**Product**
A twin-piston pneumatic cylinder: a short, flat air slide that carries a small tool straight out and back without turning it.

**Who needs it**
Builders of assembly and test machines. A plain cylinder lets the tool turn, and a separate guide takes too much room.

**Performance**
- Stroke 80 mm, speed up to 500 mm/s
- Push 94 N at 6 bar; pull at least 50 N at 6 bar
- Payload 0.45 kg including the tool, centre of mass up to 20 mm ahead of the tool face
- Horizontal at full stroke, the tool face moves at most 0.4 mm from its centred position, play and bending together
- Unloaded roll play at most 0.3 degrees each way
- Both ends cushioned, with no outside shock absorbers
- Retracted end adjustable by at least 8 mm with ordinary tools

**Size and mass**
- At most 170 mm long retracted, at any stop setting; 52 mm wide; 20 mm high, without fittings
- At most 320 g

**Must fit**
- Machine: two M3 screws 50 mm apart, from above or into either side. The plate may run on under the moving end.
- Tool: two M4 screws from the front, or two M3 from above or below, 35 mm apart
- Air: M5 fittings with studs up to 4 mm, all on one long side
- Round 4 mm magnetic switches, bought by the user

**Environment**
- Filtered air without oil, up to 8 bar
- 0 to 60 °C, indoors
- Moving seals replaceable with hand tools

**Business**
- 5,000 a year
- Works cost aim: 45 euros
- The maker builds small pneumatic components. All tooling must stay under 25,000 euros, and assembly is by hand with bench presses.

# The design

**1. What the loads ask for**

The push fixes the bore: 94 N / 0.6 MPa / 2 pistons = 78 mm² each, which is a 10 mm bore. An 8 mm bore gives only 60 N. At 8 bar the pair pushes 126 N.

The slide itself weighs about 0.07 kg, so 0.52 kg arrives at 0.5 m/s: ½ × 0.52 × 0.5² = 0.065 J at each end. That is little enough for elastic buffers. Air cushions would need throttle screws and longer ends.

The hardest guiding case is horizontal at full stroke, with 4.4 N acting 20 mm ahead of the tool face.

**2. Two bores flat in one block**

One bore above the other needs more than 20 mm for the bores and their walls, so they lie side by side, 20 mm apart. The body is 127 × 46 × 17 mm.

Two tubes between end plates would need separate switch rails and more joints. I choose one aluminium 6063-T6 extrusion, whose die also forms four switch slots. At about 130 mm per piece we use some 650 m a year, which suits the die and the cost aim. The section weighs about 560 mm² × 127 mm × 2.7 g/cm³ = 190 g before the end machining. In steel it would be over 500 g.

The wall between bore and slot is 2 mm. At 8 bar its hoop stress is about 0.8 × 10 / (2 × 2) = 2 MPa.

**3. Rods stiff enough, but not too thick**

- 8 mm rods leave a pull of only 34 N at 6 bar.
- 4 mm rods bend about 0.4 mm at the tool face before any play is counted.
- 6 mm rods, ground to 5.97 mm, pull 61 N and bend about 0.08 mm (F·a²(3b−a)/6EI, with 2.2 N per rod, a = 101 mm, b = 121 mm).

They are stainless 304.

**4. Plain bearings in pressed cartridges**

A usual 6 mm ball bushing is 12 mm outside. It wants hardened rods, and a 12 mm bore along its whole length would leave 1 mm of wall to the switch slots. It also costs more. Two oil-soaked bronze bushes, 6 × 8 × 10 mm, end to end, fit a cartridge that enters the 10 mm bore.

The cartridge tail is 0.02 mm larger than the bore, so it cannot rock. The bushes are sized after pressing and leave 0.03 mm of play:

- Roll is 0.03 / 20 rad = 0.09 degrees each way.
- At full stroke the face is 101 mm ahead of the bushes, so play moves it 0.015 + 101 × 0.03 / 20 = 0.17 mm.

An acetal ring on each piston keeps the aluminium off the bore and limits tilt when the slide is in.

**5. One pair of ports for both bores**

Separate ports would double the fittings. A 2.1 mm drilling goes through each M5 port, crosses the near bore and ends in the far one, so it needs no plug. It lies 1 mm ahead of the port centre. On centre, the front drilling would touch the piston seal's groove and the rear one would cut into the plug's O-ring groove.

**6. Ends that open for new seals**

Screwed end plates need tapped holes in a section whose corners hold the slots. Instead, cartridges and rear plugs sit between a step and a round wire snap ring. Their O-rings seal in the 10 mm bore, so they pass the ring grooves in the 12 mm mouths untouched.

**7. Where the slide stops**

Going out, a polyurethane bumper on each rod meets its cartridge.

Coming in, a polyurethane buffer in the yoke meets an M4 stop screw between the bores. At an estimated 400 N/mm it absorbs 0.065 J and the 81 N pull in 0.8 mm, with a peak near 320 N. It stands 1 mm proud. With the screw home, ring buffers in the rear plugs start 0.3 to 0.5 mm later and share hard blows.

The screw backs out 10 mm and still has 5.4 mm in the body. Its head and lock nut share a 7 mm hexagon, so one tool size serves both.

The stop lies 3.5 mm above the rods. The buffer's centre is 3.1 mm above them, so a blow also bends the rods: 320 × 3.1 / 2 = 500 N·mm each, about 30 MPa at the spanner flats.

**8. Yoke and piston joints**

The yoke is 8 × 44 × 15 mm of 6061-T6. Being 2 mm lower than the body, it clears the mounting plate by 1 mm. Pilots 2 mm deep locate the rods, and one M3 screw holds each.

Each piston sits on a 3.47 mm rod spigot whose hollow end is flared over it. This needs no nut behind the piston. An aluminium holder carries the ring magnet, and its sleeve bears the flaring load instead of the brittle magnet.

**Making**

- Body: extruded, sawn, milled, bores drilled and reamed right through from the front, honed, anodised. The rear seats follow the probed bore axes so that both plug diameters enter.
- Yoke: sawn from flat bar, milled, anodised.
- Rods: turned, flats milled, ground. The front end and the spanner flats have shallow lead-ins for the rod seal.
- Pistons, magnet holders, cartridges, rear plugs: turned from 6061-T6 bar with their grooves, bores or pockets in one chucking, which keeps them concentric.
- Wear rings, bumpers and both buffers: injection moulded. They are small enough for simple moulds.
- Stop screw: cold headed and thread rolled, with a turned relief.
- Bought: bushes, magnets, nitrile seals and O-rings, snap rings, yoke screws, lock nut.

There are no cables on the cylinder. Air tubes leave from one side; switches and fittings are the user's.

**Assembly and service**

1. Press two bushes into each cartridge and fit its O-ring.
2. Press the cartridges into the body, size the bushes, then fit rod seals and front snap rings.
3. Put magnet holder, magnet and piston on each rod with sealing compound, both magnets the same way round. Flare the spigot.
4. Fit piston seal, wear ring and bumper. Grease everything and push the rods in from the rear.
5. Fit rear plugs with O-rings and buffers, then their snap rings.
6. Fit and lock the stop screw.
7. Snap the stop buffer into the yoke and screw the yoke on, holding each rod by its flats.
8. Check the stroke and test for leaks at 12 bar.

For new moving seals, the yoke and rear plugs come off and the rods leave rearward. A plug must first be pushed back to its step to free its snap ring.

**Check against the brief**

- Stroke 80 mm: met.
- Push 94 N: met only as air force on the pistons, 2 × 78.5 mm² × 0.6 MPa = 94.2 N. Seal friction takes the push at the tool below 94 N; if the buyer means that, which is still to be asked, the bore must grow. Pull 50 N: to be tested; 61 N leaves 11 N for friction.
- Speed 500 mm/s: to be tested. Air in the 2.1 mm drilling reaches about 157 × 500 / 3.46 = 23 m/s.
- Payload 0.45 kg and cushioning: to be tested, because both rest on estimated buffer stiffness. For the bumpers, which also meet the push of up to 126 N, stiffness and peak force have still to be worked out.
- Face movement 0.4 mm: met, about 0.27 mm (0.17 play, 0.08 bending, 0.02 for the rods' slope inside the bushes and their own weight); about 0.34 mm with bushes at the top of H7.
- Roll 0.3 degrees: met, 0.09, or 0.12 with the widest bushes.
- Stop adjustment 8 mm: met, 10 mm.
- Length 170 mm: met, 141 mm, or 151 mm with the stop fully out. Width 52 mm and height 20 mm: met, 46 and 17 mm.
- Mass 320 g: met by estimate, about 275 g.
- Machine, tool, fitting and switch interfaces: met in size (M3 50 mm apart; M4 and M3 35 mm apart; 4.6 mm of full M5 thread; 4.3 mm slots); whether the switches sense the magnets reliably is to be tested. A machine plate on the port side must leave the fittings free.
- 8 bar, oil-free air and 0 to 60 °C: to be tested. Nitrile seals, greased for life, are chosen for them.
- Seal change with hand tools: met for the moving seals. The cartridge O-rings stay behind a press fit.
- Hand assembly with bench presses: planned so, but the press-fit forces aren't worked out yet.
- Cost and tooling: not costed; quotes must be in before release. The extrusion, plain bushes, shared ports and small moulds serve them.

Weak spots that stay open:

- Only about 0.5 mm of metal remains between each snap ring groove and the switch slots. It holds no pressure, but the front rings back up the cartridges against every outward blow, so ring pull-out needs a test at the bumpers' peak force.
- A vertical load falls when the air is vented, unless outside valves hold it. We must ask the buyer about vertical use and such valves.
- Without the stop screw, the small plug buffers take every return blow. The instructions must forbid running it so.
- Going out, the bumpers hold back the magnet holders, so the flared spigots must stop the rods and the tool. Their share of the blow must be worked out, and their pull-off force needs a test.

design.py (build123d, millimetres) builds the pieces and their assembly, and ends with product, the parts list, where each made piece names the folder of its shop programs. Its other words: bodies: what moves as one, the first standing still; joins: how the copies of a body hold; joints: a tree, each at 0 in the pose drawn; after: joints that move first; holds_by: the pair that keeps a setting, or hand, or load; flexible: thin and springy; stops: copies that meet at the end of a range; order: each copy with the way it comes from, and how far; show: about six seconds of the product at work; stands: false if it is held, hung or bolted down; mounted: what a wall, door or bench holds; set: formed after fitting; comes_out: pulls right out; yearly: how many are made in a year; spec: the ratings, loads, sizes and flows of such a product; drives: what moves each axis; tools: tool points with their payload.

FILE: design.py
"""Twin-piston pneumatic cylinder: two 10 mm bores, 80 mm stroke, plain bearings, drawn retracted."""

import math

from build123d import *


# The drive
BORE = 10  # H7, honed to Ra 0.2 before anodising
STROKE = 80
ROD_SIZE = 6
ROD_PITCH = 20
RATED_BAR, MOST_BAR = 6, 8
PITCH = {3: 0.5, 4: 0.7, 5: 0.8}  # ISO metric coarse threads
EDGE = 0.3  # broken edges and lead-ins
BREAK = 0.15  # countersinks of tapped holes, beyond the thread
DRILL_POINT = 140

# Body: x runs from its front face to the rear, y and z from the middle of the section
BODY_L, BODY_W, BODY_H = 47 + STROKE, 46, 17
CROWN_W, CROWN_DROP, CORNER_R = 3.5, 0.5, 0.5  # the outer rails fall away toward the sides
SLOT_D, SLOT_MOUTH, SLOT_LEAN, SLOT_LIP_R = 4.3, 3, 10, 0.3  # C-slot, as extruded: a 4 mm round proximity switch slides in with 0.3 of play
SLOT_Y, SLOT_Z = 16.7, 6.2
SEAT_D = 12  # the mouths, each concentric with its bore; every seal is smaller, and passes their snap ring grooves untouched
FRONT_SEAT_L, REAR_SEAT_L = 12, 2.4
SEAL_LEAD = 30  # half angle of the lead-ins
MOUTH_LEAD, BORE_LEAD = 0.3, 0.4  # their widths
RING_GROOVE_D, RING_GROOVE_R = 13, 0.6  # half-round groove for DIN 7993 B12
FRONT_RING_AT = 2.5
REAR_RING_AT = 1.5
MOUNT_X = (23, 73)
MOUNT_D, MOUNT_HEAD_D, MOUNT_HEAD_DEPTH = 3.4, 6.5, 4  # for ISO 4762 M3
SIDE_THREAD = 3
SIDE_THREAD_L, SIDE_DRILL_L = 5.7, 6.6  # the same on the far side
PORT_X = (34, BODY_L - 5)  # air here retracts, extends
PORT_THREAD = 5  # M5 x 0.8 ports to ISO 16030, for push-in fittings with studs of up to 4 mm
PORT_FULL_THREAD = 4.6
TAP_LEAD, TAP_ROOM = 1.5, 1.5  # in pitches: a bottoming tap's lead, and the hole under its tip
PORT_THREAD_L = PORT_FULL_THREAD + TAP_LEAD * PITCH[PORT_THREAD]
PORT_DRILL_L = PORT_THREAD_L + TAP_ROOM * PITCH[PORT_THREAD]
AIRWAY_D, AIRWAY_AHEAD = 2.1, 1  # cross drillings from the ports into both bores, outside the seals' travel
AIRWAY_L = (BODY_W + ROD_PITCH - BORE) / 2 + 0.2
STOP_THREAD, STOP_Z = 4, 3.5
STOP_THREAD_L, STOP_DRILL_L = 17.2, 18.4

# Yoke: x runs from its front face to the rear
YOKE_T, YOKE_W, YOKE_H = 8, 44, 15
YOKE_GAP, YOKE_CORNER_R = 6, 0.4
TOOL_PITCH, FRONT_THREAD, EDGE_THREAD = 35, 4, 3  # the tool goes on 2 x M4 in front, or 2 x M3 above or below
EDGE_THREAD_L, EDGE_DRILL_L = 4.2, 5  # the same in the lower edge
SCREW_HOLE_D, SCREW_POCKET_D, SCREW_POCKET_L = 3.4, 6.2, 3.3
PILOT_D, PILOT_L = 6.1, 2  # the rod ends align themselves in these

# Yoke screw, ISO 14579 M3 x 10 with a T10 socket
SCREW_THREAD, SCREW_L, SCREW_HEAD_D, SCREW_HEAD_H = 3, 10, 5.5, 3
SOCKET_OUT, SOCKET_IN, SOCKET_DEPTH = 2.8, 2.05, 1.3

# Stop screw, with a low, smooth head, and its ISO 4035 M4 nut. The nut is run down to the body until its flats are in line with
# the head's; one 7 mm socket or spanner over both then draws them tight together, which moves the stop by less than 0.1 mm.
HEX_FLATS, STOP_HEAD_H, NUT_H = 7, 2.4, 2
STOP_SETTING = 10
STOP_L = 18  # backed out by the whole setting, it still has 5 mm in the body
RELIEF_D, RELIEF_W = 3.1, 0.7  # lets the nut run up to the head

# Buffers, Shore 95 A: each has a bead that snaps into the undercut of its pocket
BEAD_H, UNDERCUT_W, POCKET_LEAD = 0.8, 0.9, 0.2
# The stop buffer lies in the yoke's back and meets the stop screw's head. At 400 N/mm it takes 0.07 J and the pull at 8 bar in 0.8 mm.
STOP_BUFFER_D, STOP_BUFFER_H, STOP_BEAD_D, STOP_VENT_D = 6.2, 3.2, 7.6, 1
STOP_POCKET_D, STOP_POCKET_L, STOP_UNDERCUT_D = 7, 2.2, 7.7  # wide enough for it to bulge
STOP_BUFFER_Z = STOP_Z - (HEX_FLATS - STOP_BUFFER_D) / 2  # as far from the yoke's edge as the head still covers it
STOP_BUFFER_PROUD = STOP_BUFFER_H - STOP_POCKET_L
# The buffer in each rear plug is a ring that meets the piston round the rivet's hollow.
BUFFER_D, BUFFER_H, BEAD_D, BUFFER_VENT_D = 5.8, 2.2, 6.6, 3.4
POCKET_D, POCKET_L, UNDERCUT_D = 6, 1.5, 6.7
BUFFER_PROUD = BUFFER_H - POCKET_L

# Piston group
PISTON_D, PISTON_BORE = 9.6, 3.5
PISTON_LAND, PISTON_GROOVE_W = 0.8, 2
PISTON_SEAL_GROOVE_D, WEAR_GROOVE_D = 6.6, 8.2
PISTON_L = 3 * PISTON_LAND + 2 * PISTON_GROOVE_W
PISTON_SEAL_H, PISTON_SEAL_W, PISTON_SEAL_R = 2, 1.6, 0.6  # free section
WAIST_R, WAIST_DEPTH = 0.35, 0.2
WEAR_RING_D, WEAR_RING_W, WEAR_RING_GAP = 9.85, 1.8, 1
MAGNET_D, MAGNET_BORE, MAGNET_T, MAGNET_EDGE_R = 9, 6, 2, 0.2
HOLDER_FLANGE_T, HOLDER_SLEEVE_D = 1, 5.8
SLEEVE_LEAD_L, SLEEVE_LEAD_ANGLE = 0.4, 15  # leaves the piston a seat of 11 mm2, which bears 3 kN
HOLDER_L = HOLDER_FLANGE_T + MAGNET_T + 0.2  # the sleeve, not the brittle magnet, bears the rivet's load
BUMPER_D, BUMPER_BORE, BUMPER_T = 9, 5.6, 1.5  # stretched onto the rod, and captive there

# Covers: cartridge and rear plug each have a head behind a snap ring, and a nose that carries an O-ring into the bore
COVER_D = SEAT_D - 0.1  # of the heads
O_RING_BORE, O_RING_CORD, O_GROOVE_D, O_GROOVE_W, O_LAND = 8, 1, 8.4, 1.3, 0.8
NOSE_D, NOSE_L = BORE - 0.06, 2 * O_LAND + O_GROOVE_W
PLUG_NOSE_L = NOSE_L + 0.1  # its O-ring stays clear of the lead-in when the air pushes the plug back to its snap ring
WIRE_D, WIRE_GAP = 1, 5  # snap ring DIN 7993 B12
HOOP, HOOP_AT = WIRE_D / 2, 0.2  # the chamfer that wedges a snap ring into its groove, and the face's distance from the wire's middle
HOOP_ANGLE = 60  # from the axis: with the cover on its step, the wire passes between this chamfer and the groove's edge
PLUG_L = PLUG_NOSE_L + REAR_SEAT_L - REAR_RING_AT - HOOP_AT
REAR_CLEARANCE = 0.3  # the stop screw takes the return stroke before the plugs' buffers do

# Stations along x, retracted
YOKE_X = -YOKE_GAP - YOKE_T
ROD_X = -YOKE_GAP - PILOT_L
STOP_X = -YOKE_GAP + STOP_BUFFER_PROUD + STOP_HEAD_H  # under the head
PLUG_X = BODY_L - REAR_SEAT_L - PLUG_NOSE_L
PISTON_X = PLUG_X - BUFFER_PROUD - REAR_CLEARANCE - PISTON_L
HOLDER_X = PISTON_X - HOLDER_L
BUMPER_X = HOLDER_X - BUMPER_T
CARTRIDGE_X = FRONT_RING_AT + HOOP_AT

# Piston rod, of cold-drawn bright bar
ROD_D = ROD_SIZE - 0.03
ROD_L = HOLDER_X - ROD_X
ROD_LEAD_L, ROD_LEAD_ANGLE = 0.8, 20
ROD_THREAD_L, ROD_DRILL_L = 8.5, 10.5
FLATS, FLATS_L, FLATS_R = 5, 6.5, 2.4  # for a 5 mm spanner; they run out at the lead-in's angle, so the rod seal rides up
SPIGOT_D, SPIGOT_L = PISTON_BORE - 0.03, HOLDER_L + PISTON_L
RIVET_HOLE_D, RIVET_HOLE_L = 2.5, 1.5  # the spigot's end is hollow, and flares at about 1.3 kN
RIVET_D, RIVET_MOUTH_D = 4.7, 3.4  # outside and inside of the flare, whose cone draws the piston tight

# Bearing cartridge: the bumper meets its rear wall at the end of the stroke
CARTRIDGE_L = BUMPER_X - STROKE - CARTRIDGE_X
CARTRIDGE_HEAD_L = FRONT_SEAT_L - CARTRIDGE_X
CARTRIDGE_TAIL_D, TAIL_LEAD_L = BORE + 0.02, 0.5  # pressed into the bore, so that the bearings can't rock
BUSH_D, BUSH_L, BUSHES = 8, 10, 2
ROD_CLEAR_D = 6.4
WIPER_HOLE_D, WIPER_HOLE_L = BUSH_D + 0.2, 0.8  # the bushes go in through it
ROD_SEAL_D, ROD_SEAL_GROOVE_W = 10, 3
LIP_SQUEEZE, WIPER_L = 0.2, 2.5
BUSH_SEAT_AT = WIPER_HOLE_L + ROD_SEAL_GROOVE_W
BUSH_SEAT_END = CARTRIDGE_L - NOSE_L

BASE = (Align.CENTER, Align.CENTER, Align.MIN)
TOP = (Align.CENTER, Align.CENTER, Align.MAX)
ROD_Y = (-ROD_PITCH / 2, ROD_PITCH / 2)


def core(thread):
    """Tap drill."""
    return thread - PITCH[thread]


def point_length(d):
    return d / 2 / math.tan(math.radians(DRILL_POINT / 2))


def lead_length(width):
    return width / math.tan(math.radians(SEAL_LEAD))


def rims(part, d, z):
    """The circular edges of that diameter at that height."""
    return part.edges().filter_by(GeomType.CIRCLE).filter_by(lambda e: abs(2 * e.radius - d) < 1e-3 and abs(e.arc_center.Z - z) < 1e-3)


def tapped_hole(thread, thread_l, drill_l, pointed=True):
    """The room of a countersunk tapped hole, from z = 0 downward."""
    r, core_r = thread / 2, core(thread) / 2
    with BuildPart(mode=Mode.PRIVATE) as hole:
        with BuildSketch(Plane.XZ):
            Polygon((0, 0), (0, -drill_l - pointed * point_length(2 * core_r)), (core_r, -drill_l), (core_r, -thread_l), (r, -thread_l), (r, -BREAK), (r + BREAK, 0), align=None)
        revolve(axis=Axis.Z)
    return hole.part


def cover_seat(length, ring_at):
    """The room of a stepped bore mouth with its snap ring groove, from z = 0 downward."""
    with BuildPart(mode=Mode.PRIVATE) as seat:
        Cylinder(SEAT_D / 2, length, align=TOP)
        Cone(SEAT_D / 2, SEAT_D / 2 + MOUTH_LEAD, lead_length(MOUTH_LEAD), align=TOP)
        with Locations((0, 0, -ring_at)):
            Torus(RING_GROOVE_D / 2 - RING_GROOVE_R, RING_GROOVE_R)
        with Locations((0, 0, -length)):
            Cone(BORE / 2, BORE / 2 + BORE_LEAD, lead_length(BORE_LEAD), align=TOP)
    return seat.part


def buffer_pocket(d, length, undercut_d):
    """The room of the undercut pocket that holds a buffer, from z = 0 downward."""
    with BuildPart(mode=Mode.PRIVATE) as pocket:
        Cylinder(d / 2, length, align=TOP)
        Cone(d / 2, d / 2 + POCKET_LEAD, POCKET_LEAD, align=TOP)
        with Locations((0, 0, -length)):
            Cylinder(undercut_d / 2, UNDERCUT_W, align=BASE)
    return pocket.part


def body_outline():
    """The extruded section's outside: crowned rails and four switch slots."""
    y, z = BODY_W / 2, BODY_H / 2
    with BuildSketch(mode=Mode.PRIVATE) as section:
        with BuildLine():
            Polyline((y, z - CROWN_DROP), (y, 0), (0, 0), (0, z), (y - CROWN_W, z))
            TangentArc((y - CROWN_W, z), (y, z - CROWN_DROP), tangent=(1, 0))
        make_face()
        fillet(section.vertices().group_by(Axis.X)[-1].sort_by(Axis.Y)[-1], CORNER_R)
        with Locations((SLOT_Y, SLOT_Z)):
            Circle(SLOT_D / 2, mode=Mode.SUBTRACT)
            Rectangle(SLOT_MOUTH, SLOT_D, rotation=-SLOT_LEAN, align=(Align.CENTER, Align.MIN), mode=Mode.SUBTRACT)
        fillet(section.vertices().filter_by(lambda v: abs(v.X - SLOT_Y) < SLOT_D / 2 + 0.2 and v.Y > SLOT_Z), SLOT_LIP_R)
        mirror(about=Plane.YZ)
        mirror(about=Plane.XZ)
    return section.sketch


def make_body():
    outline = body_outline()
    front_seat = cover_seat(FRONT_SEAT_L, FRONT_RING_AT)
    rear_seat = cover_seat(REAR_SEAT_L, REAR_RING_AT)
    stop_hole = tapped_hole(STOP_THREAD, STOP_THREAD_L, STOP_DRILL_L)
    side_hole = tapped_hole(SIDE_THREAD, SIDE_THREAD_L, SIDE_DRILL_L)
    port = tapped_hole(PORT_THREAD, PORT_THREAD_L, PORT_DRILL_L, pointed=False)
    with BuildPart() as body:
        with BuildSketch(Plane.YZ):
            add(outline)
            with Locations(*[(y, 0) for y in ROD_Y]):
                Circle(BORE / 2, mode=Mode.SUBTRACT)
        extrude(amount=BODY_L)
        with Locations(*[Plane((0, y, 0), z_dir=(-1, 0, 0)) for y in ROD_Y]):
            add(front_seat, mode=Mode.SUBTRACT)
        with Locations(*[Plane((BODY_L, y, 0), z_dir=(1, 0, 0)) for y in ROD_Y]):
            add(rear_seat, mode=Mode.SUBTRACT)
        with Locations(Plane((0, 0, STOP_Z), z_dir=(-1, 0, 0))):
            add(stop_hole, mode=Mode.SUBTRACT)
        with Locations(*[(x, 0, BODY_H / 2) for x in MOUNT_X]):
            CounterBoreHole(MOUNT_D / 2, MOUNT_HEAD_D / 2, MOUNT_HEAD_DEPTH)
        with Locations(*[Plane((x, side * BODY_W / 2, 0), z_dir=(0, side, 0)) for x in MOUNT_X for side in (-1, 1)]):
            add(side_hole, mode=Mode.SUBTRACT)
        with Locations(*[Plane((x, -BODY_W / 2, 0), z_dir=(0, -1, 0)) for x in PORT_X]):
            add(port, mode=Mode.SUBTRACT)
        with Locations(*[Plane((x - AIRWAY_AHEAD, -BODY_W / 2, 0), z_dir=(0, -1, 0)) for x in PORT_X]):
            Hole(AIRWAY_D / 2, AIRWAY_L)
    return body.part


def make_yoke():
    edge_hole = tapped_hole(EDGE_THREAD, EDGE_THREAD_L, EDGE_DRILL_L, pointed=False)
    pocket = buffer_pocket(STOP_POCKET_D, STOP_POCKET_L, STOP_UNDERCUT_D)
    tool_y = (-TOOL_PITCH / 2, TOOL_PITCH / 2)
    with BuildPart() as yoke:
        with BuildSketch(Plane.YZ):
            RectangleRounded(YOKE_W, YOKE_H, YOKE_CORNER_R)
        extrude(amount=YOKE_T)
        chamfer(yoke.faces().filter_by(Axis.X).edges(), EDGE)
        with Locations(*[Plane((0, y, 0), z_dir=(-1, 0, 0)) for y in ROD_Y]):
            CounterBoreHole(SCREW_HOLE_D / 2, SCREW_POCKET_D / 2, SCREW_POCKET_L)
        with Locations(*[Plane((YOKE_T, y, 0), z_dir=(1, 0, 0)) for y in ROD_Y]):
            CounterSinkHole(PILOT_D / 2, PILOT_D / 2 + EDGE, PILOT_L, counter_sink_angle=90)
        for x, way in ((0, -1), (YOKE_T, 1)):
            with Locations(*[Plane((x, y, 0), z_dir=(way, 0, 0)) for y in tool_y]):
                CounterSinkHole(FRONT_THREAD / 2, FRONT_THREAD / 2 + BREAK, counter_sink_angle=90)
        with Locations(*[Plane((YOKE_T / 2, y, side * YOKE_H / 2), z_dir=(0, 0, side)) for y in tool_y for side in (-1, 1)]):
            add(edge_hole, mode=Mode.SUBTRACT)
        with Locations(Plane((YOKE_T, 0, STOP_BUFFER_Z), z_dir=(1, 0, 0))):
            add(pocket, mode=Mode.SUBTRACT)
    return yoke.part


def make_piston_rod(riveted=True):
    """Along z from the yoke end. Before riveting, the flare's metal stands out as a longer spigot."""
    hole = tapped_hole(SCREW_THREAD, ROD_THREAD_L, ROD_DRILL_L)
    rivet_at = ROD_L + SPIGOT_L
    with BuildPart() as rod:
        Cylinder(ROD_D / 2, ROD_L, align=BASE)
        chamfer(rims(rod, ROD_D, 0), ROD_LEAD_L, angle=ROD_LEAD_ANGLE, reference=rod.faces().filter_by(GeomType.CYLINDER)[0])
        with Locations((0, 0, ROD_L)):
            Cylinder(SPIGOT_D / 2, SPIGOT_L + (0 if riveted else rivet_allowance()), align=BASE)
        with BuildSketch(Plane.XZ):
            r, floor = RIVET_HOLE_D / 2, rivet_at - RIVET_HOLE_L
            Polygon((0, floor - point_length(RIVET_HOLE_D)), (r, floor), (r, rivet_at + 1), (0, rivet_at + 1), align=None)
        revolve(axis=Axis.Z, mode=Mode.SUBTRACT)
        if riveted:
            with Locations((0, 0, rivet_at)):
                Cone(SPIGOT_D / 2, RIVET_D / 2, (RIVET_D - SPIGOT_D) / 2, align=TOP)
                CounterSinkHole(RIVET_HOLE_D / 2, RIVET_MOUTH_D / 2, RIVET_HOLE_L, counter_sink_angle=90)
        with Locations(Plane((0, 0, 0), z_dir=(0, 0, -1))):
            add(hole, mode=Mode.SUBTRACT)
        with BuildSketch(Plane.XZ) as flats:
            ramp = (ROD_SIZE - FLATS / 2) / math.tan(math.radians(ROD_LEAD_ANGLE))
            Polygon((FLATS / 2, 0), (ROD_SIZE, 0), (ROD_SIZE, FLATS_L + ramp), (FLATS / 2, FLATS_L), align=None)
            fillet(flats.vertices().group_by(Axis.X)[0].sort_by(Axis.Y)[-1], FLATS_R)
            mirror(about=Plane.YZ)
        extrude(amount=ROD_SIZE, both=True, mode=Mode.SUBTRACT)
    return rod.part


def rivet_allowance():
    """The length of hollow spigot that the flare uses up."""
    def countersink(d, mouth_d):
        depth = (mouth_d - d) / 2
        return depth**2 * (d / 2 + depth / 3)
    return 4 * (countersink(SPIGOT_D, RIVET_D) - countersink(RIVET_HOLE_D, RIVET_MOUTH_D)) / (SPIGOT_D**2 - RIVET_HOLE_D**2)


def make_piston():
    """Along z from the magnet's side: seal groove, then wear ring groove."""
    with BuildPart() as piston:
        Cylinder(PISTON_D / 2, PISTON_L, align=BASE)
        chamfer(piston.edges().filter_by(GeomType.CIRCLE), EDGE)
        with BuildSketch(Plane.XZ):
            with Locations((PISTON_SEAL_GROOVE_D / 2, PISTON_LAND), (WEAR_GROOVE_D / 2, PISTON_L - PISTON_LAND - PISTON_GROOVE_W)):
                Rectangle(PISTON_D / 2, PISTON_GROOVE_W, align=Align.MIN)
        revolve(axis=Axis.Z, mode=Mode.SUBTRACT)
        with Locations((0, 0, PISTON_L)):
            CounterSinkHole(PISTON_BORE / 2, RIVET_D / 2, counter_sink_angle=90)
        chamfer(rims(piston, PISTON_BORE, 0), EDGE)
    return piston.part


def make_magnet_holder():
    with BuildPart() as holder:
        Cylinder(MAGNET_D / 2, HOLDER_FLANGE_T, align=BASE)
        Cylinder(HOLDER_SLEEVE_D / 2, HOLDER_L, align=BASE)
        chamfer(rims(holder, HOLDER_SLEEVE_D, HOLDER_L), SLEEVE_LEAD_L, angle=SLEEVE_LEAD_ANGLE, reference=holder.faces().filter_by(GeomType.CYLINDER).sort_by(Axis.Z)[-1])
        Hole(PISTON_BORE / 2)
        chamfer(rims(holder, MAGNET_D, 0) + rims(holder, PISTON_BORE, 0), EDGE)
    return holder.part


def make_cartridge():
    """Along z from its outer face. Outside: head, press tail, nose. Inside: wiper hole, seal groove, the seat of the bushes."""
    nose_at = CARTRIDGE_L - NOSE_L
    with BuildPart() as cartridge:
        Cylinder(COVER_D / 2, CARTRIDGE_HEAD_L, align=BASE)
        Cylinder(CARTRIDGE_TAIL_D / 2, nose_at - TAIL_LEAD_L, align=BASE)
        with Locations((0, 0, nose_at)):
            Cone(CARTRIDGE_TAIL_D / 2, NOSE_D / 2, TAIL_LEAD_L, align=TOP)
            Cylinder(NOSE_D / 2, NOSE_L, align=BASE)
        Hole(ROD_CLEAR_D / 2)
        Cylinder(WIPER_HOLE_D / 2, WIPER_HOLE_L, align=BASE, mode=Mode.SUBTRACT)
        with Locations((0, 0, WIPER_HOLE_L)):
            Cylinder(ROD_SEAL_D / 2, ROD_SEAL_GROOVE_W, align=BASE, mode=Mode.SUBTRACT)
        Cylinder(BUSH_D / 2, BUSH_SEAT_END, align=BASE, mode=Mode.SUBTRACT)
        with BuildSketch(Plane.XZ):
            with Locations((O_GROOVE_D / 2, nose_at + O_LAND)):
                Rectangle(O_RING_CORD, O_GROOVE_W, align=Align.MIN)
        revolve(axis=Axis.Z, mode=Mode.SUBTRACT)
        chamfer(rims(cartridge, COVER_D, 0), HOOP, angle=HOOP_ANGLE, reference=cartridge.faces().filter_by(GeomType.CYLINDER).sort_by(SortBy.RADIUS)[-1])
        chamfer(rims(cartridge, COVER_D, CARTRIDGE_HEAD_L) + rims(cartridge, NOSE_D, CARTRIDGE_L), EDGE)
        chamfer(rims(cartridge, WIPER_HOLE_D, 0) + rims(cartridge, BUSH_D, BUSH_SEAT_AT), EDGE)
    return cartridge.part


def make_rear_plug():
    """Along z from the face that the air presses on: nose, then head."""
    pocket = buffer_pocket(POCKET_D, POCKET_L, UNDERCUT_D)
    with BuildPart() as plug:
        Cylinder(NOSE_D / 2, PLUG_NOSE_L, align=BASE)
        with Locations((0, 0, PLUG_NOSE_L)):
            Cylinder(COVER_D / 2, PLUG_L - PLUG_NOSE_L, align=BASE)
        with Locations(Plane((0, 0, 0), z_dir=(0, 0, -1))):
            add(pocket, mode=Mode.SUBTRACT)
        with BuildSketch(Plane.XZ):
            with Locations((O_GROOVE_D / 2, O_LAND)):
                Rectangle(O_RING_CORD, O_GROOVE_W, align=Align.MIN)
        revolve(axis=Axis.Z, mode=Mode.SUBTRACT)
        chamfer(rims(plug, COVER_D, PLUG_L), HOOP, angle=HOOP_ANGLE, reference=plug.faces().filter_by(GeomType.CYLINDER).sort_by(SortBy.RADIUS)[-1])
        chamfer(rims(plug, NOSE_D, 0), EDGE)
    return plug.part


def make_bumper():
    with BuildPart() as bumper:
        Cylinder(BUMPER_D / 2, BUMPER_T, align=BASE)
        Hole(BUMPER_BORE / 2)
        chamfer(bumper.edges().filter_by(GeomType.CIRCLE).group_by(Axis.Z)[-1], EDGE)
    return bumper.part


def make_wear_ring():
    with BuildPart() as ring:
        with BuildSketch():
            Circle(WEAR_RING_D / 2)
            Circle(WEAR_GROOVE_D / 2, mode=Mode.SUBTRACT)
            Rectangle(WEAR_RING_D, WEAR_RING_GAP, align=(Align.MIN, Align.CENTER), mode=Mode.SUBTRACT)
        extrude(amount=WEAR_RING_W)
    return ring.part


def hexagon_blank(height, both_sides):
    """A hexagon on z = 0 with its corners chamfered at 30 degrees."""
    r, corner_r = HEX_FLATS / 2, HEX_FLATS / math.sqrt(3) + 0.05
    fall = (corner_r - r) * math.tan(math.radians(30))
    with BuildPart(mode=Mode.PRIVATE) as blank:
        with BuildSketch():
            RegularPolygon(r, 6, major_radius=False)
        extrude(amount=height)
        with BuildSketch(Plane.XZ):
            foot = [(r, 0), (corner_r, fall)] if both_sides else [(corner_r, 0)]
            Polygon((0, 0), *foot, (corner_r, height - fall), (r, height), (0, height), align=None)
        revolve(axis=Axis.Z, mode=Mode.INTERSECT)
    return blank.part


def make_stop_screw():
    head = hexagon_blank(STOP_HEAD_H, both_sides=False)
    with BuildPart() as screw:
        add(head)
        Cylinder(STOP_THREAD / 2, STOP_L, align=TOP)
        chamfer(rims(screw, STOP_THREAD, -STOP_L), PITCH[STOP_THREAD] / 2)
        with BuildSketch(Plane.XZ):
            with Locations((RELIEF_D / 2, -RELIEF_W)):
                Rectangle(STOP_THREAD / 2, RELIEF_W, align=Align.MIN)
        revolve(axis=Axis.Z, mode=Mode.SUBTRACT)
    return screw.part


def beaded_buffer(d, height, bead_d, vent_d):
    """Along z from the pocket's floor. The vent leaves no air shut in behind it."""
    with BuildPart() as buffer:
        Cylinder(bead_d / 2, BEAD_H, align=BASE)
        Cylinder(d / 2, height, align=BASE)
        Hole(vent_d / 2)
        chamfer(rims(buffer, bead_d, 0), EDGE)
        fillet(rims(buffer, d, height), EDGE)
    return buffer.part


def make_buffer():
    return beaded_buffer(BUFFER_D, BUFFER_H, BEAD_D, BUFFER_VENT_D)


def make_stop_buffer():
    return beaded_buffer(STOP_BUFFER_D, STOP_BUFFER_H, STOP_BEAD_D, STOP_VENT_D)


def make_lock_nut():
    blank = hexagon_blank(NUT_H, both_sides=True)
    with BuildPart() as nut:
        add(blank)
        Hole(STOP_THREAD / 2)
    return nut.part


def make_yoke_screw():
    lobes = [Vector((SOCKET_IN if k % 2 else SOCKET_OUT) / 2, 0).rotate(Axis.Z, 30 * k) for k in range(12)]
    with BuildPart() as screw:
        Cylinder(SCREW_HEAD_D / 2, SCREW_HEAD_H, align=BASE)
        fillet(rims(screw, SCREW_HEAD_D, SCREW_HEAD_H), EDGE)
        Cylinder(SCREW_THREAD / 2, SCREW_L, align=TOP)
        chamfer(rims(screw, SCREW_THREAD, -SCREW_L), EDGE)
        with BuildSketch(Plane.XY.offset(SCREW_HEAD_H)):
            with BuildLine():
                Spline(*lobes, periodic=True)
            make_face()
        extrude(amount=-SOCKET_DEPTH, mode=Mode.SUBTRACT)
    return screw.part


def make_bush():
    with BuildPart() as bush:
        Cylinder(BUSH_D / 2, BUSH_L, align=BASE)
        Hole(ROD_SIZE / 2)
        chamfer(bush.edges().filter_by(GeomType.CIRCLE), EDGE)
    return bush.part


def make_ring_magnet():
    with BuildPart() as magnet:
        Cylinder(MAGNET_D / 2, MAGNET_T, align=BASE)
        Hole(MAGNET_BORE / 2)
        fillet(magnet.edges().filter_by(GeomType.CIRCLE), MAGNET_EDGE_R)
    return magnet.part


def make_rod_seal():
    """Drawn free: the heel lies on z = 0, the wiper stands out below it, the two lips open toward the air."""
    r, out, length = ROD_SIZE / 2, ROD_SEAL_D / 2, ROD_SEAL_GROOVE_W - 0.2
    middle, neck = (r + out) / 2, WIPER_HOLE_D / 2 - 0.1
    with BuildPart() as seal:
        with BuildSketch(Plane.XZ):
            Polygon(
                (r - LIP_SQUEEZE, -WIPER_L), (r + 0.3, -WIPER_L), (neck, -1), (neck, 0), (out, 0), (out, 1.2),  # wiper and heel
                (out + LIP_SQUEEZE, length - 0.4), (out - 0.1, length), (middle + 0.35, length), (middle, 1.4),  # outer lip
                (middle - 0.35, length), (r + 0.1, length), (r - LIP_SQUEEZE, length - 0.4), (r + 0.15, 1), (r + 0.15, -1.5),  # inner lip
                align=None)
        revolve(axis=Axis.Z)
    return seal.part


def make_piston_seal():
    """Drawn free: a waisted ring that seals both ways, its middle on z = 0."""
    middle = (BORE + PISTON_SEAL_GROOVE_D) / 4
    with BuildPart() as seal:
        with BuildSketch(Plane.XZ):
            with Locations((middle, 0)):
                RectangleRounded(PISTON_SEAL_H, PISTON_SEAL_W, PISTON_SEAL_R)
            with Locations(*[(middle, side * (PISTON_SEAL_W / 2 + WAIST_R - WAIST_DEPTH)) for side in (-1, 1)]):
                Circle(WAIST_R, mode=Mode.SUBTRACT)
        revolve(axis=Axis.Z)
    return seal.part


def make_o_ring():
    with BuildPart() as ring:
        Torus((O_RING_BORE + O_RING_CORD) / 2, O_RING_CORD / 2)
    return ring.part


def make_snap_ring():
    gap = math.degrees(2 * math.asin(WIRE_GAP / SEAT_D))
    with BuildPart() as ring:
        with BuildSketch(Plane.XZ.rotated((0, 0, gap / 2))):
            with Locations((SEAT_D / 2, 0)):
                Circle(WIRE_D / 2)
        revolve(axis=Axis.Z, revolution_arc=360 - gap)
    return ring.part


AXIS_Z = BODY_H / 2


def in_bores(x, way=1):
    """The places of a round piece in both bores, its z along the rods."""
    return [Location((x, y, AXIS_Z), (0, 90 * way, 0)) for y in ROD_Y]


def on_stop_axis(x, way):
    return Location((x, 0, AXIS_Z + STOP_Z), (0, 90 * way, 90))


if __name__ == "__main__":
    rod, piston, holder, magnet = make_piston_rod(), make_piston(), make_magnet_holder(), make_ring_magnet()
    piston_seal, wear_ring, bumper = make_piston_seal(), make_wear_ring(), make_bumper()
    cartridge, bush, rod_seal, plug = make_cartridge(), make_bush(), make_rod_seal(), make_rear_plug()
    o_ring, snap_ring, yoke_screw, buffer = make_o_ring(), make_snap_ring(), make_yoke_screw(), make_buffer()
    bush_x = CARTRIDGE_X + BUSH_SEAT_END - BUSH_L
    o_ring_in = O_LAND + O_GROOVE_W / 2
    assembly = Compound(children=[
        Location((0, 0, AXIS_Z)) * make_body(),  # Body-1
        Location((YOKE_X, 0, AXIS_Z)) * make_yoke(),  # Yoke-1
        *[place * yoke_screw for place in in_bores(YOKE_X + SCREW_POCKET_L, -1)],  # Yoke screw
        *[place * rod for place in in_bores(ROD_X)],  # Piston rod
        *[place * holder for place in in_bores(HOLDER_X)],  # Magnet holder
        *[place * magnet for place in in_bores(PISTON_X - MAGNET_T)],  # Ring magnet
        *[place * piston for place in in_bores(PISTON_X)],  # Piston
        *[place * piston_seal for place in in_bores(PISTON_X + PISTON_LAND + PISTON_GROOVE_W / 2)],  # Piston seal
        *[place * wear_ring for place in in_bores(PISTON_X + PISTON_L - PISTON_LAND - (PISTON_GROOVE_W + WEAR_RING_W) / 2)],  # Wear ring
        *[place * bumper for place in in_bores(BUMPER_X)],  # Bumper
        *[place * cartridge for place in in_bores(CARTRIDGE_X)],  # Cartridge
        *[place * bush for k in range(BUSHES) for place in in_bores(bush_x - k * BUSH_L)],  # Bush
        *[place * rod_seal for place in in_bores(CARTRIDGE_X + WIPER_HOLE_L)],  # Rod seal
        *[place * plug for place in in_bores(PLUG_X)],  # Rear plug
        *[place * o_ring for place in in_bores(CARTRIDGE_X + CARTRIDGE_L - o_ring_in) + in_bores(PLUG_X + o_ring_in)],  # O-ring
        *[place * snap_ring for place in in_bores(FRONT_RING_AT) + in_bores(BODY_L - REAR_RING_AT)],  # Snap ring
        on_stop_axis(STOP_X, -1) * make_stop_screw(),  # Stop screw-1
        *[place * buffer for place in in_bores(PLUG_X + POCKET_L, -1)],  # Buffer
        Location((-YOKE_GAP - STOP_POCKET_L, 0, AXIS_Z + STOP_BUFFER_Z), (0, 90, 0)) * make_stop_buffer(),  # Stop buffer-1
        on_stop_axis(0, -1) * make_lock_nut(),  # Lock nut-1
    ])


def both(*pieces):
    """The copies of these pieces in the two bores."""
    return [f"{piece}-{n}" for piece in pieces for n in (1, 2)]


def thrust(bar):
    """Newtons of both pistons, extending."""
    return round(2 * math.pi * BORE**2 / 4 * bar / 10)


def male(thread, length, relief=0):
    return [{"male": True, "d": thread, "pitch": PITCH[thread], "from": [0, 0, -relief], "to": [0, 0, -length]}]


def bore_steps(n):
    """One bore is filled: the cartridge from the front, then rod and plug from the rear, where they come out again for new seals.
    The bore, the rod and every seal are greased for life as they go in (silicone-free NLGI 2 grease for pneumatics, fit for NBR)."""
    front, rear = [-1, 0, 0], [1, 0, 0]
    return [
        {"group": f"cartridge {n}", "steps": [
            {"put": [f"Cartridge-{n}"]},
            {"put": [f"Bush-{n}"], "from": front, "travel": 30},
            {"put": [f"Bush-{n + 2}"], "from": front, "travel": 20},
            {"put": [f"O-ring-{n}"], "from": rear, "travel": 10}]},
        {"put": [f"@cartridge {n}"], "from": front, "travel": 35},  # pressed to its step; a mandrel then sizes both bushes to 6 H7
        {"put": [f"Rod seal-{n}"], "from": front, "travel": 10},
        {"put": [f"Snap ring-{n}"], "from": front, "travel": 10},
        {"group": f"rod {n}", "steps": [
            {"put": [f"Piston rod-{n}"]},
            {"put": [f"Magnet holder-{n}"], "from": rear, "travel": 20},
            {"put": [f"Ring magnet-{n}"], "from": rear, "travel": 20},
            {"put": [f"Piston-{n}"], "from": rear, "travel": 20},
            {"put": [f"Piston seal-{n}"], "from": rear, "travel": 15},
            {"put": [f"Wear ring-{n}"], "from": rear, "travel": 15},
            {"put": [f"Bumper-{n}"], "from": front, "travel": BODY_L}]},
        {"put": [f"@rod {n}"], "from": rear, "travel": BODY_L - YOKE_X},
        {"group": f"plug {n}", "steps": [
            {"put": [f"Rear plug-{n}"]},
            {"put": [f"O-ring-{n + 2}"], "from": front, "travel": 10},
            {"put": [f"Buffer-{n}"], "from": front, "travel": 10}]},
        {"put": [f"@plug {n}"], "from": rear, "travel": 15},
        {"put": [f"Snap ring-{n + 2}"], "from": rear, "travel": 10},
    ]


ANODISED = "anodised aluminium"
STOP_AT = [0, 0, AXIS_Z + STOP_Z]
SET_ANGLE = 360 * math.ceil(STOP_SETTING / PITCH[STOP_THREAD])
OUT_ANGLE = 360 * math.ceil((STOP_L + 1) / PITCH[STOP_THREAD])
NUT_SLACK = 180

# Supply: compressed air, 1.5 to 8 bar, ISO 8573-1 class 7:4:4, from the host's 5/2 valve; the seals run in grease, so it needs no oil.
# The rear port extends the slide (94 N at 6 bar), the front port retracts it (61 N); each feeds both bores through its cross drilling.
# There are no electrics: switches for the slots are bought apart.
product = {
    "name": "Twin-piston pneumatic cylinder, bore 10, stroke 80",
    "yearly": 5000,
    "pieces": {
        "Body": {"folder": "body", "material": "aluminium 6063-T6", "finish": ANODISED,
                 "threads": [{"male": False, "d": STOP_THREAD, "pitch": PITCH[STOP_THREAD], "from": [0, 0, STOP_Z], "to": [STOP_THREAD_L, 0, STOP_Z]}]},
        "Yoke": {"folder": "yoke", "material": "aluminium 6061-T6", "finish": ANODISED},
        "Piston rod": {"folder": "piston_rod", "material": "stainless steel 304", "finish": "ground stainless steel", "set": True},
        "Piston": {"folder": "piston", "material": "aluminium 6061-T6", "finish": "aluminium"},
        "Magnet holder": {"folder": "magnet_holder", "material": "aluminium 6061-T6", "finish": "aluminium"},
        "Cartridge": {"folder": "cartridge", "material": "aluminium 6061-T6", "finish": "black anodised"},
        "Rear plug": {"folder": "rear_plug", "material": "aluminium 6061-T6", "finish": ANODISED},
        "Wear ring": {"folder": "wear_ring", "material": "acetal (POM)", "finish": "white plastic", "flexible": True},
        "Bumper": {"folder": "bumper", "material": "TPU", "finish": "#c8a040 plastic"},
        "Buffer": {"folder": "buffer", "material": "TPU", "finish": "black plastic"},
        "Stop buffer": {"folder": "stop_buffer", "material": "TPU", "finish": "black plastic"},
        "Stop screw": {"folder": "stop_screw", "material": "stainless steel 304", "finish": "stainless steel", "threads": male(STOP_THREAD, STOP_L, RELIEF_W)},
        "Lock nut": {"bought": "ISO4035 M4", "finish": "zinc steel"},
        "Yoke screw": {"bought": "hexalobular socket cap screw ISO 14579 M3 x 10, T10, with thread-locking patch", "material": "steel 8.8", "finish": "zinc steel", "grams": 0.9, "threads": male(SCREW_THREAD, SCREW_L)},
        "Bush": {"bought": "sintered bronze bush 6 x 8 x 10", "material": "sintered bronze SINT-A50, oil-soaked", "finish": "bronze", "grams": 1.45},
        "Ring magnet": {"bought": "ring magnet 9 x 6 x 2, magnetised along, neodymium", "material": "neodymium magnet", "finish": "nickel", "grams": 0.53},
        "Rod seal": {"bought": "pneumatic rod seal with wiper lip, for rod 6 and groove 10 x 3, NBR", "material": "rubber NBR", "finish": "black rubber", "grams": 0.2},
        "Piston seal": {"bought": "double-acting pneumatic piston seal, for bore 10 and groove 6.6 x 2, NBR", "material": "rubber NBR", "finish": "black rubber", "grams": 0.09},
        "O-ring": {"bought": "ORING 8x1", "material": "rubber NBR", "finish": "black rubber"},
        "Snap ring": {"bought": "round wire snap ring DIN 7993 B12, in a bore 12, wire 1", "material": "spring steel", "finish": "steel, oiled", "grams": 0.2, "flexible": True},
    },
    "bodies": {
        "housing": ["Body-1"],
        "slide": ["Yoke-1", "Stop buffer-1", *both("Yoke screw", "Piston rod", "Magnet holder", "Ring magnet", "Piston", "Piston seal", "Wear ring", "Bumper")],
        "stop": ["Stop screw-1"],
        "nut": ["Lock nut-1"],
    },
    "joins": [
        ["Stop buffer-1", "Yoke-1", "snap"],
        *[join for n in (1, 2) for join in (
            [f"Piston rod-{n}", f"Piston-{n}", "stake"],
            [f"Piston rod-{n}", f"Piston-{n}", "glue"],  # anaerobic compound, so that no air passes along the spigot
            [f"Ring magnet-{n}", f"Magnet holder-{n}", "glue"],
            [f"Cartridge-{n}", "Body-1", "press"],
            [f"Bush-{n}", f"Cartridge-{n}", "press"],
            [f"Bush-{n + 2}", f"Cartridge-{n}", "press"],
            [f"Bumper-{n}", f"Piston rod-{n}", "press"],
            [f"Buffer-{n}", f"Rear plug-{n}", "snap"],
            [f"Wear ring-{n}", f"Piston-{n}", "snap"],
            [f"Snap ring-{n}", "Body-1", "snap"],
            [f"Snap ring-{n + 2}", "Body-1", "snap"])],
    ],
    "joints": [
        {"name": "stroke", "type": "slide", "on": "housing", "moves": "slide", "at": [0, 0, AXIS_Z], "axis": [-1, 0, 0], "range": [0, STROKE]},
        # The first 10 mm are the setting; the rest of the range takes the screw out.
        {"name": "stop setting", "type": "screw", "on": "housing", "moves": "stop", "at": STOP_AT, "axis": [-1, 0, 0], "pitch": PITCH[STOP_THREAD],
         "range": [0, OUT_ANGLE], "after": {"stroke": STROKE, "lock nut": NUT_SLACK}, "holds_by": ["Lock nut-1", "Body-1"], "comes_out": True},
        # The nut is slackened, goes out with the screw, and is run back down to the body.
        {"name": "lock nut", "type": "screw", "on": "stop", "moves": "nut", "at": STOP_AT, "axis": [-1, 0, 0], "pitch": PITCH[STOP_THREAD],
         "range": [-SET_ANGLE, NUT_SLACK], "after": {"stroke": STROKE, "stop setting": SET_ANGLE}},
    ],
    "stops": [
        {"joint": "stroke", "at": 0, "between": ["Stop buffer-1", "Stop screw-1"]},
        {"joint": "stroke", "at": STROKE, "between": ["Bumper-1", "Cartridge-1"]},  # the other bore stops alike
    ],
    # Both pistons drive. Rated and peak are the push at 6 and 8 bar; the pull is 61 and 81 N
    "drives": [{"joint": "stroke", "by": ["Body-1", "Piston-1"], "rated": thrust(RATED_BAR), "peak": thrust(MOST_BAR), "speed": 500, "brake": False}],
    "tools": [{"on": "Yoke-1", "at": [YOKE_X, 0, AXIS_Z], "payload_kg": 0.45}],  # an estimate, from 0.07 J of end impact at full speed
    "order": [
        {"put": ["Body-1"]},
        *bore_steps(1),
        *bore_steps(2),
        {"group": "stop", "steps": [
            {"put": ["Stop screw-1"]},
            {"put": ["Lock nut-1"], "from": [1, 0, 0], "travel": 25}]},
        {"put": ["@stop"], "from": [-1, 0, 0], "travel": 25},  # locked by a socket over head and nut, while the front is still open
        {"group": "yoke", "steps": [
            {"put": ["Yoke-1"]},
            {"put": ["Stop buffer-1"], "from": [1, 0, 0], "travel": 10}]},
        {"put": ["@yoke"], "from": [-1, 0, 0], "travel": 15},
        {"put": both("Yoke screw"), "from": [-1, 0, 0], "travel": 20},
    ],
    "show": [
        {"move": {"stroke": STROKE}, "seconds": 1.2},
        {"move": {"stroke": STROKE}, "seconds": 0.5},
        {"move": {"stroke": 0}, "seconds": 1.2},
        {"move": {"stroke": 0}, "seconds": 0.5},
        {"move": {"stroke": STROKE}, "seconds": 0.8},
        {"move": {"stroke": STROKE}, "seconds": 0.5},
        {"move": {"stroke": 0}, "seconds": 0.8},
    ],
    "stands": False,
    "mounted": ["Body-1"],
    "spec": {
        "size": [BODY_L - YOKE_X, BODY_W, BODY_H],
        "grams": 275,
        "mates": [["Body-1", "M5"], ["Body-1", "M3"], ["Yoke-1", "M4"], ["Yoke-1", "M3"], ["Yoke-1", f"holes {TOOL_PITCH}"]],
        "loads": [{"in": "Body-1", "bar": MOST_BAR}, {"joint": "stroke", "newtons": thrust(MOST_BAR)}],
        # The air leaves by the port that it came in by; "out" is that port's chamber in the far bore
        "flows": [{"of": "air", "bar": MOST_BAR, "in": [x, 1 - BODY_W / 2, AXIS_Z], "out": [x - AIRWAY_AHEAD, ROD_Y[1] - BORE / 2 + 1, AXIS_Z], "bore": 1} for x in PORT_X],
    },
}
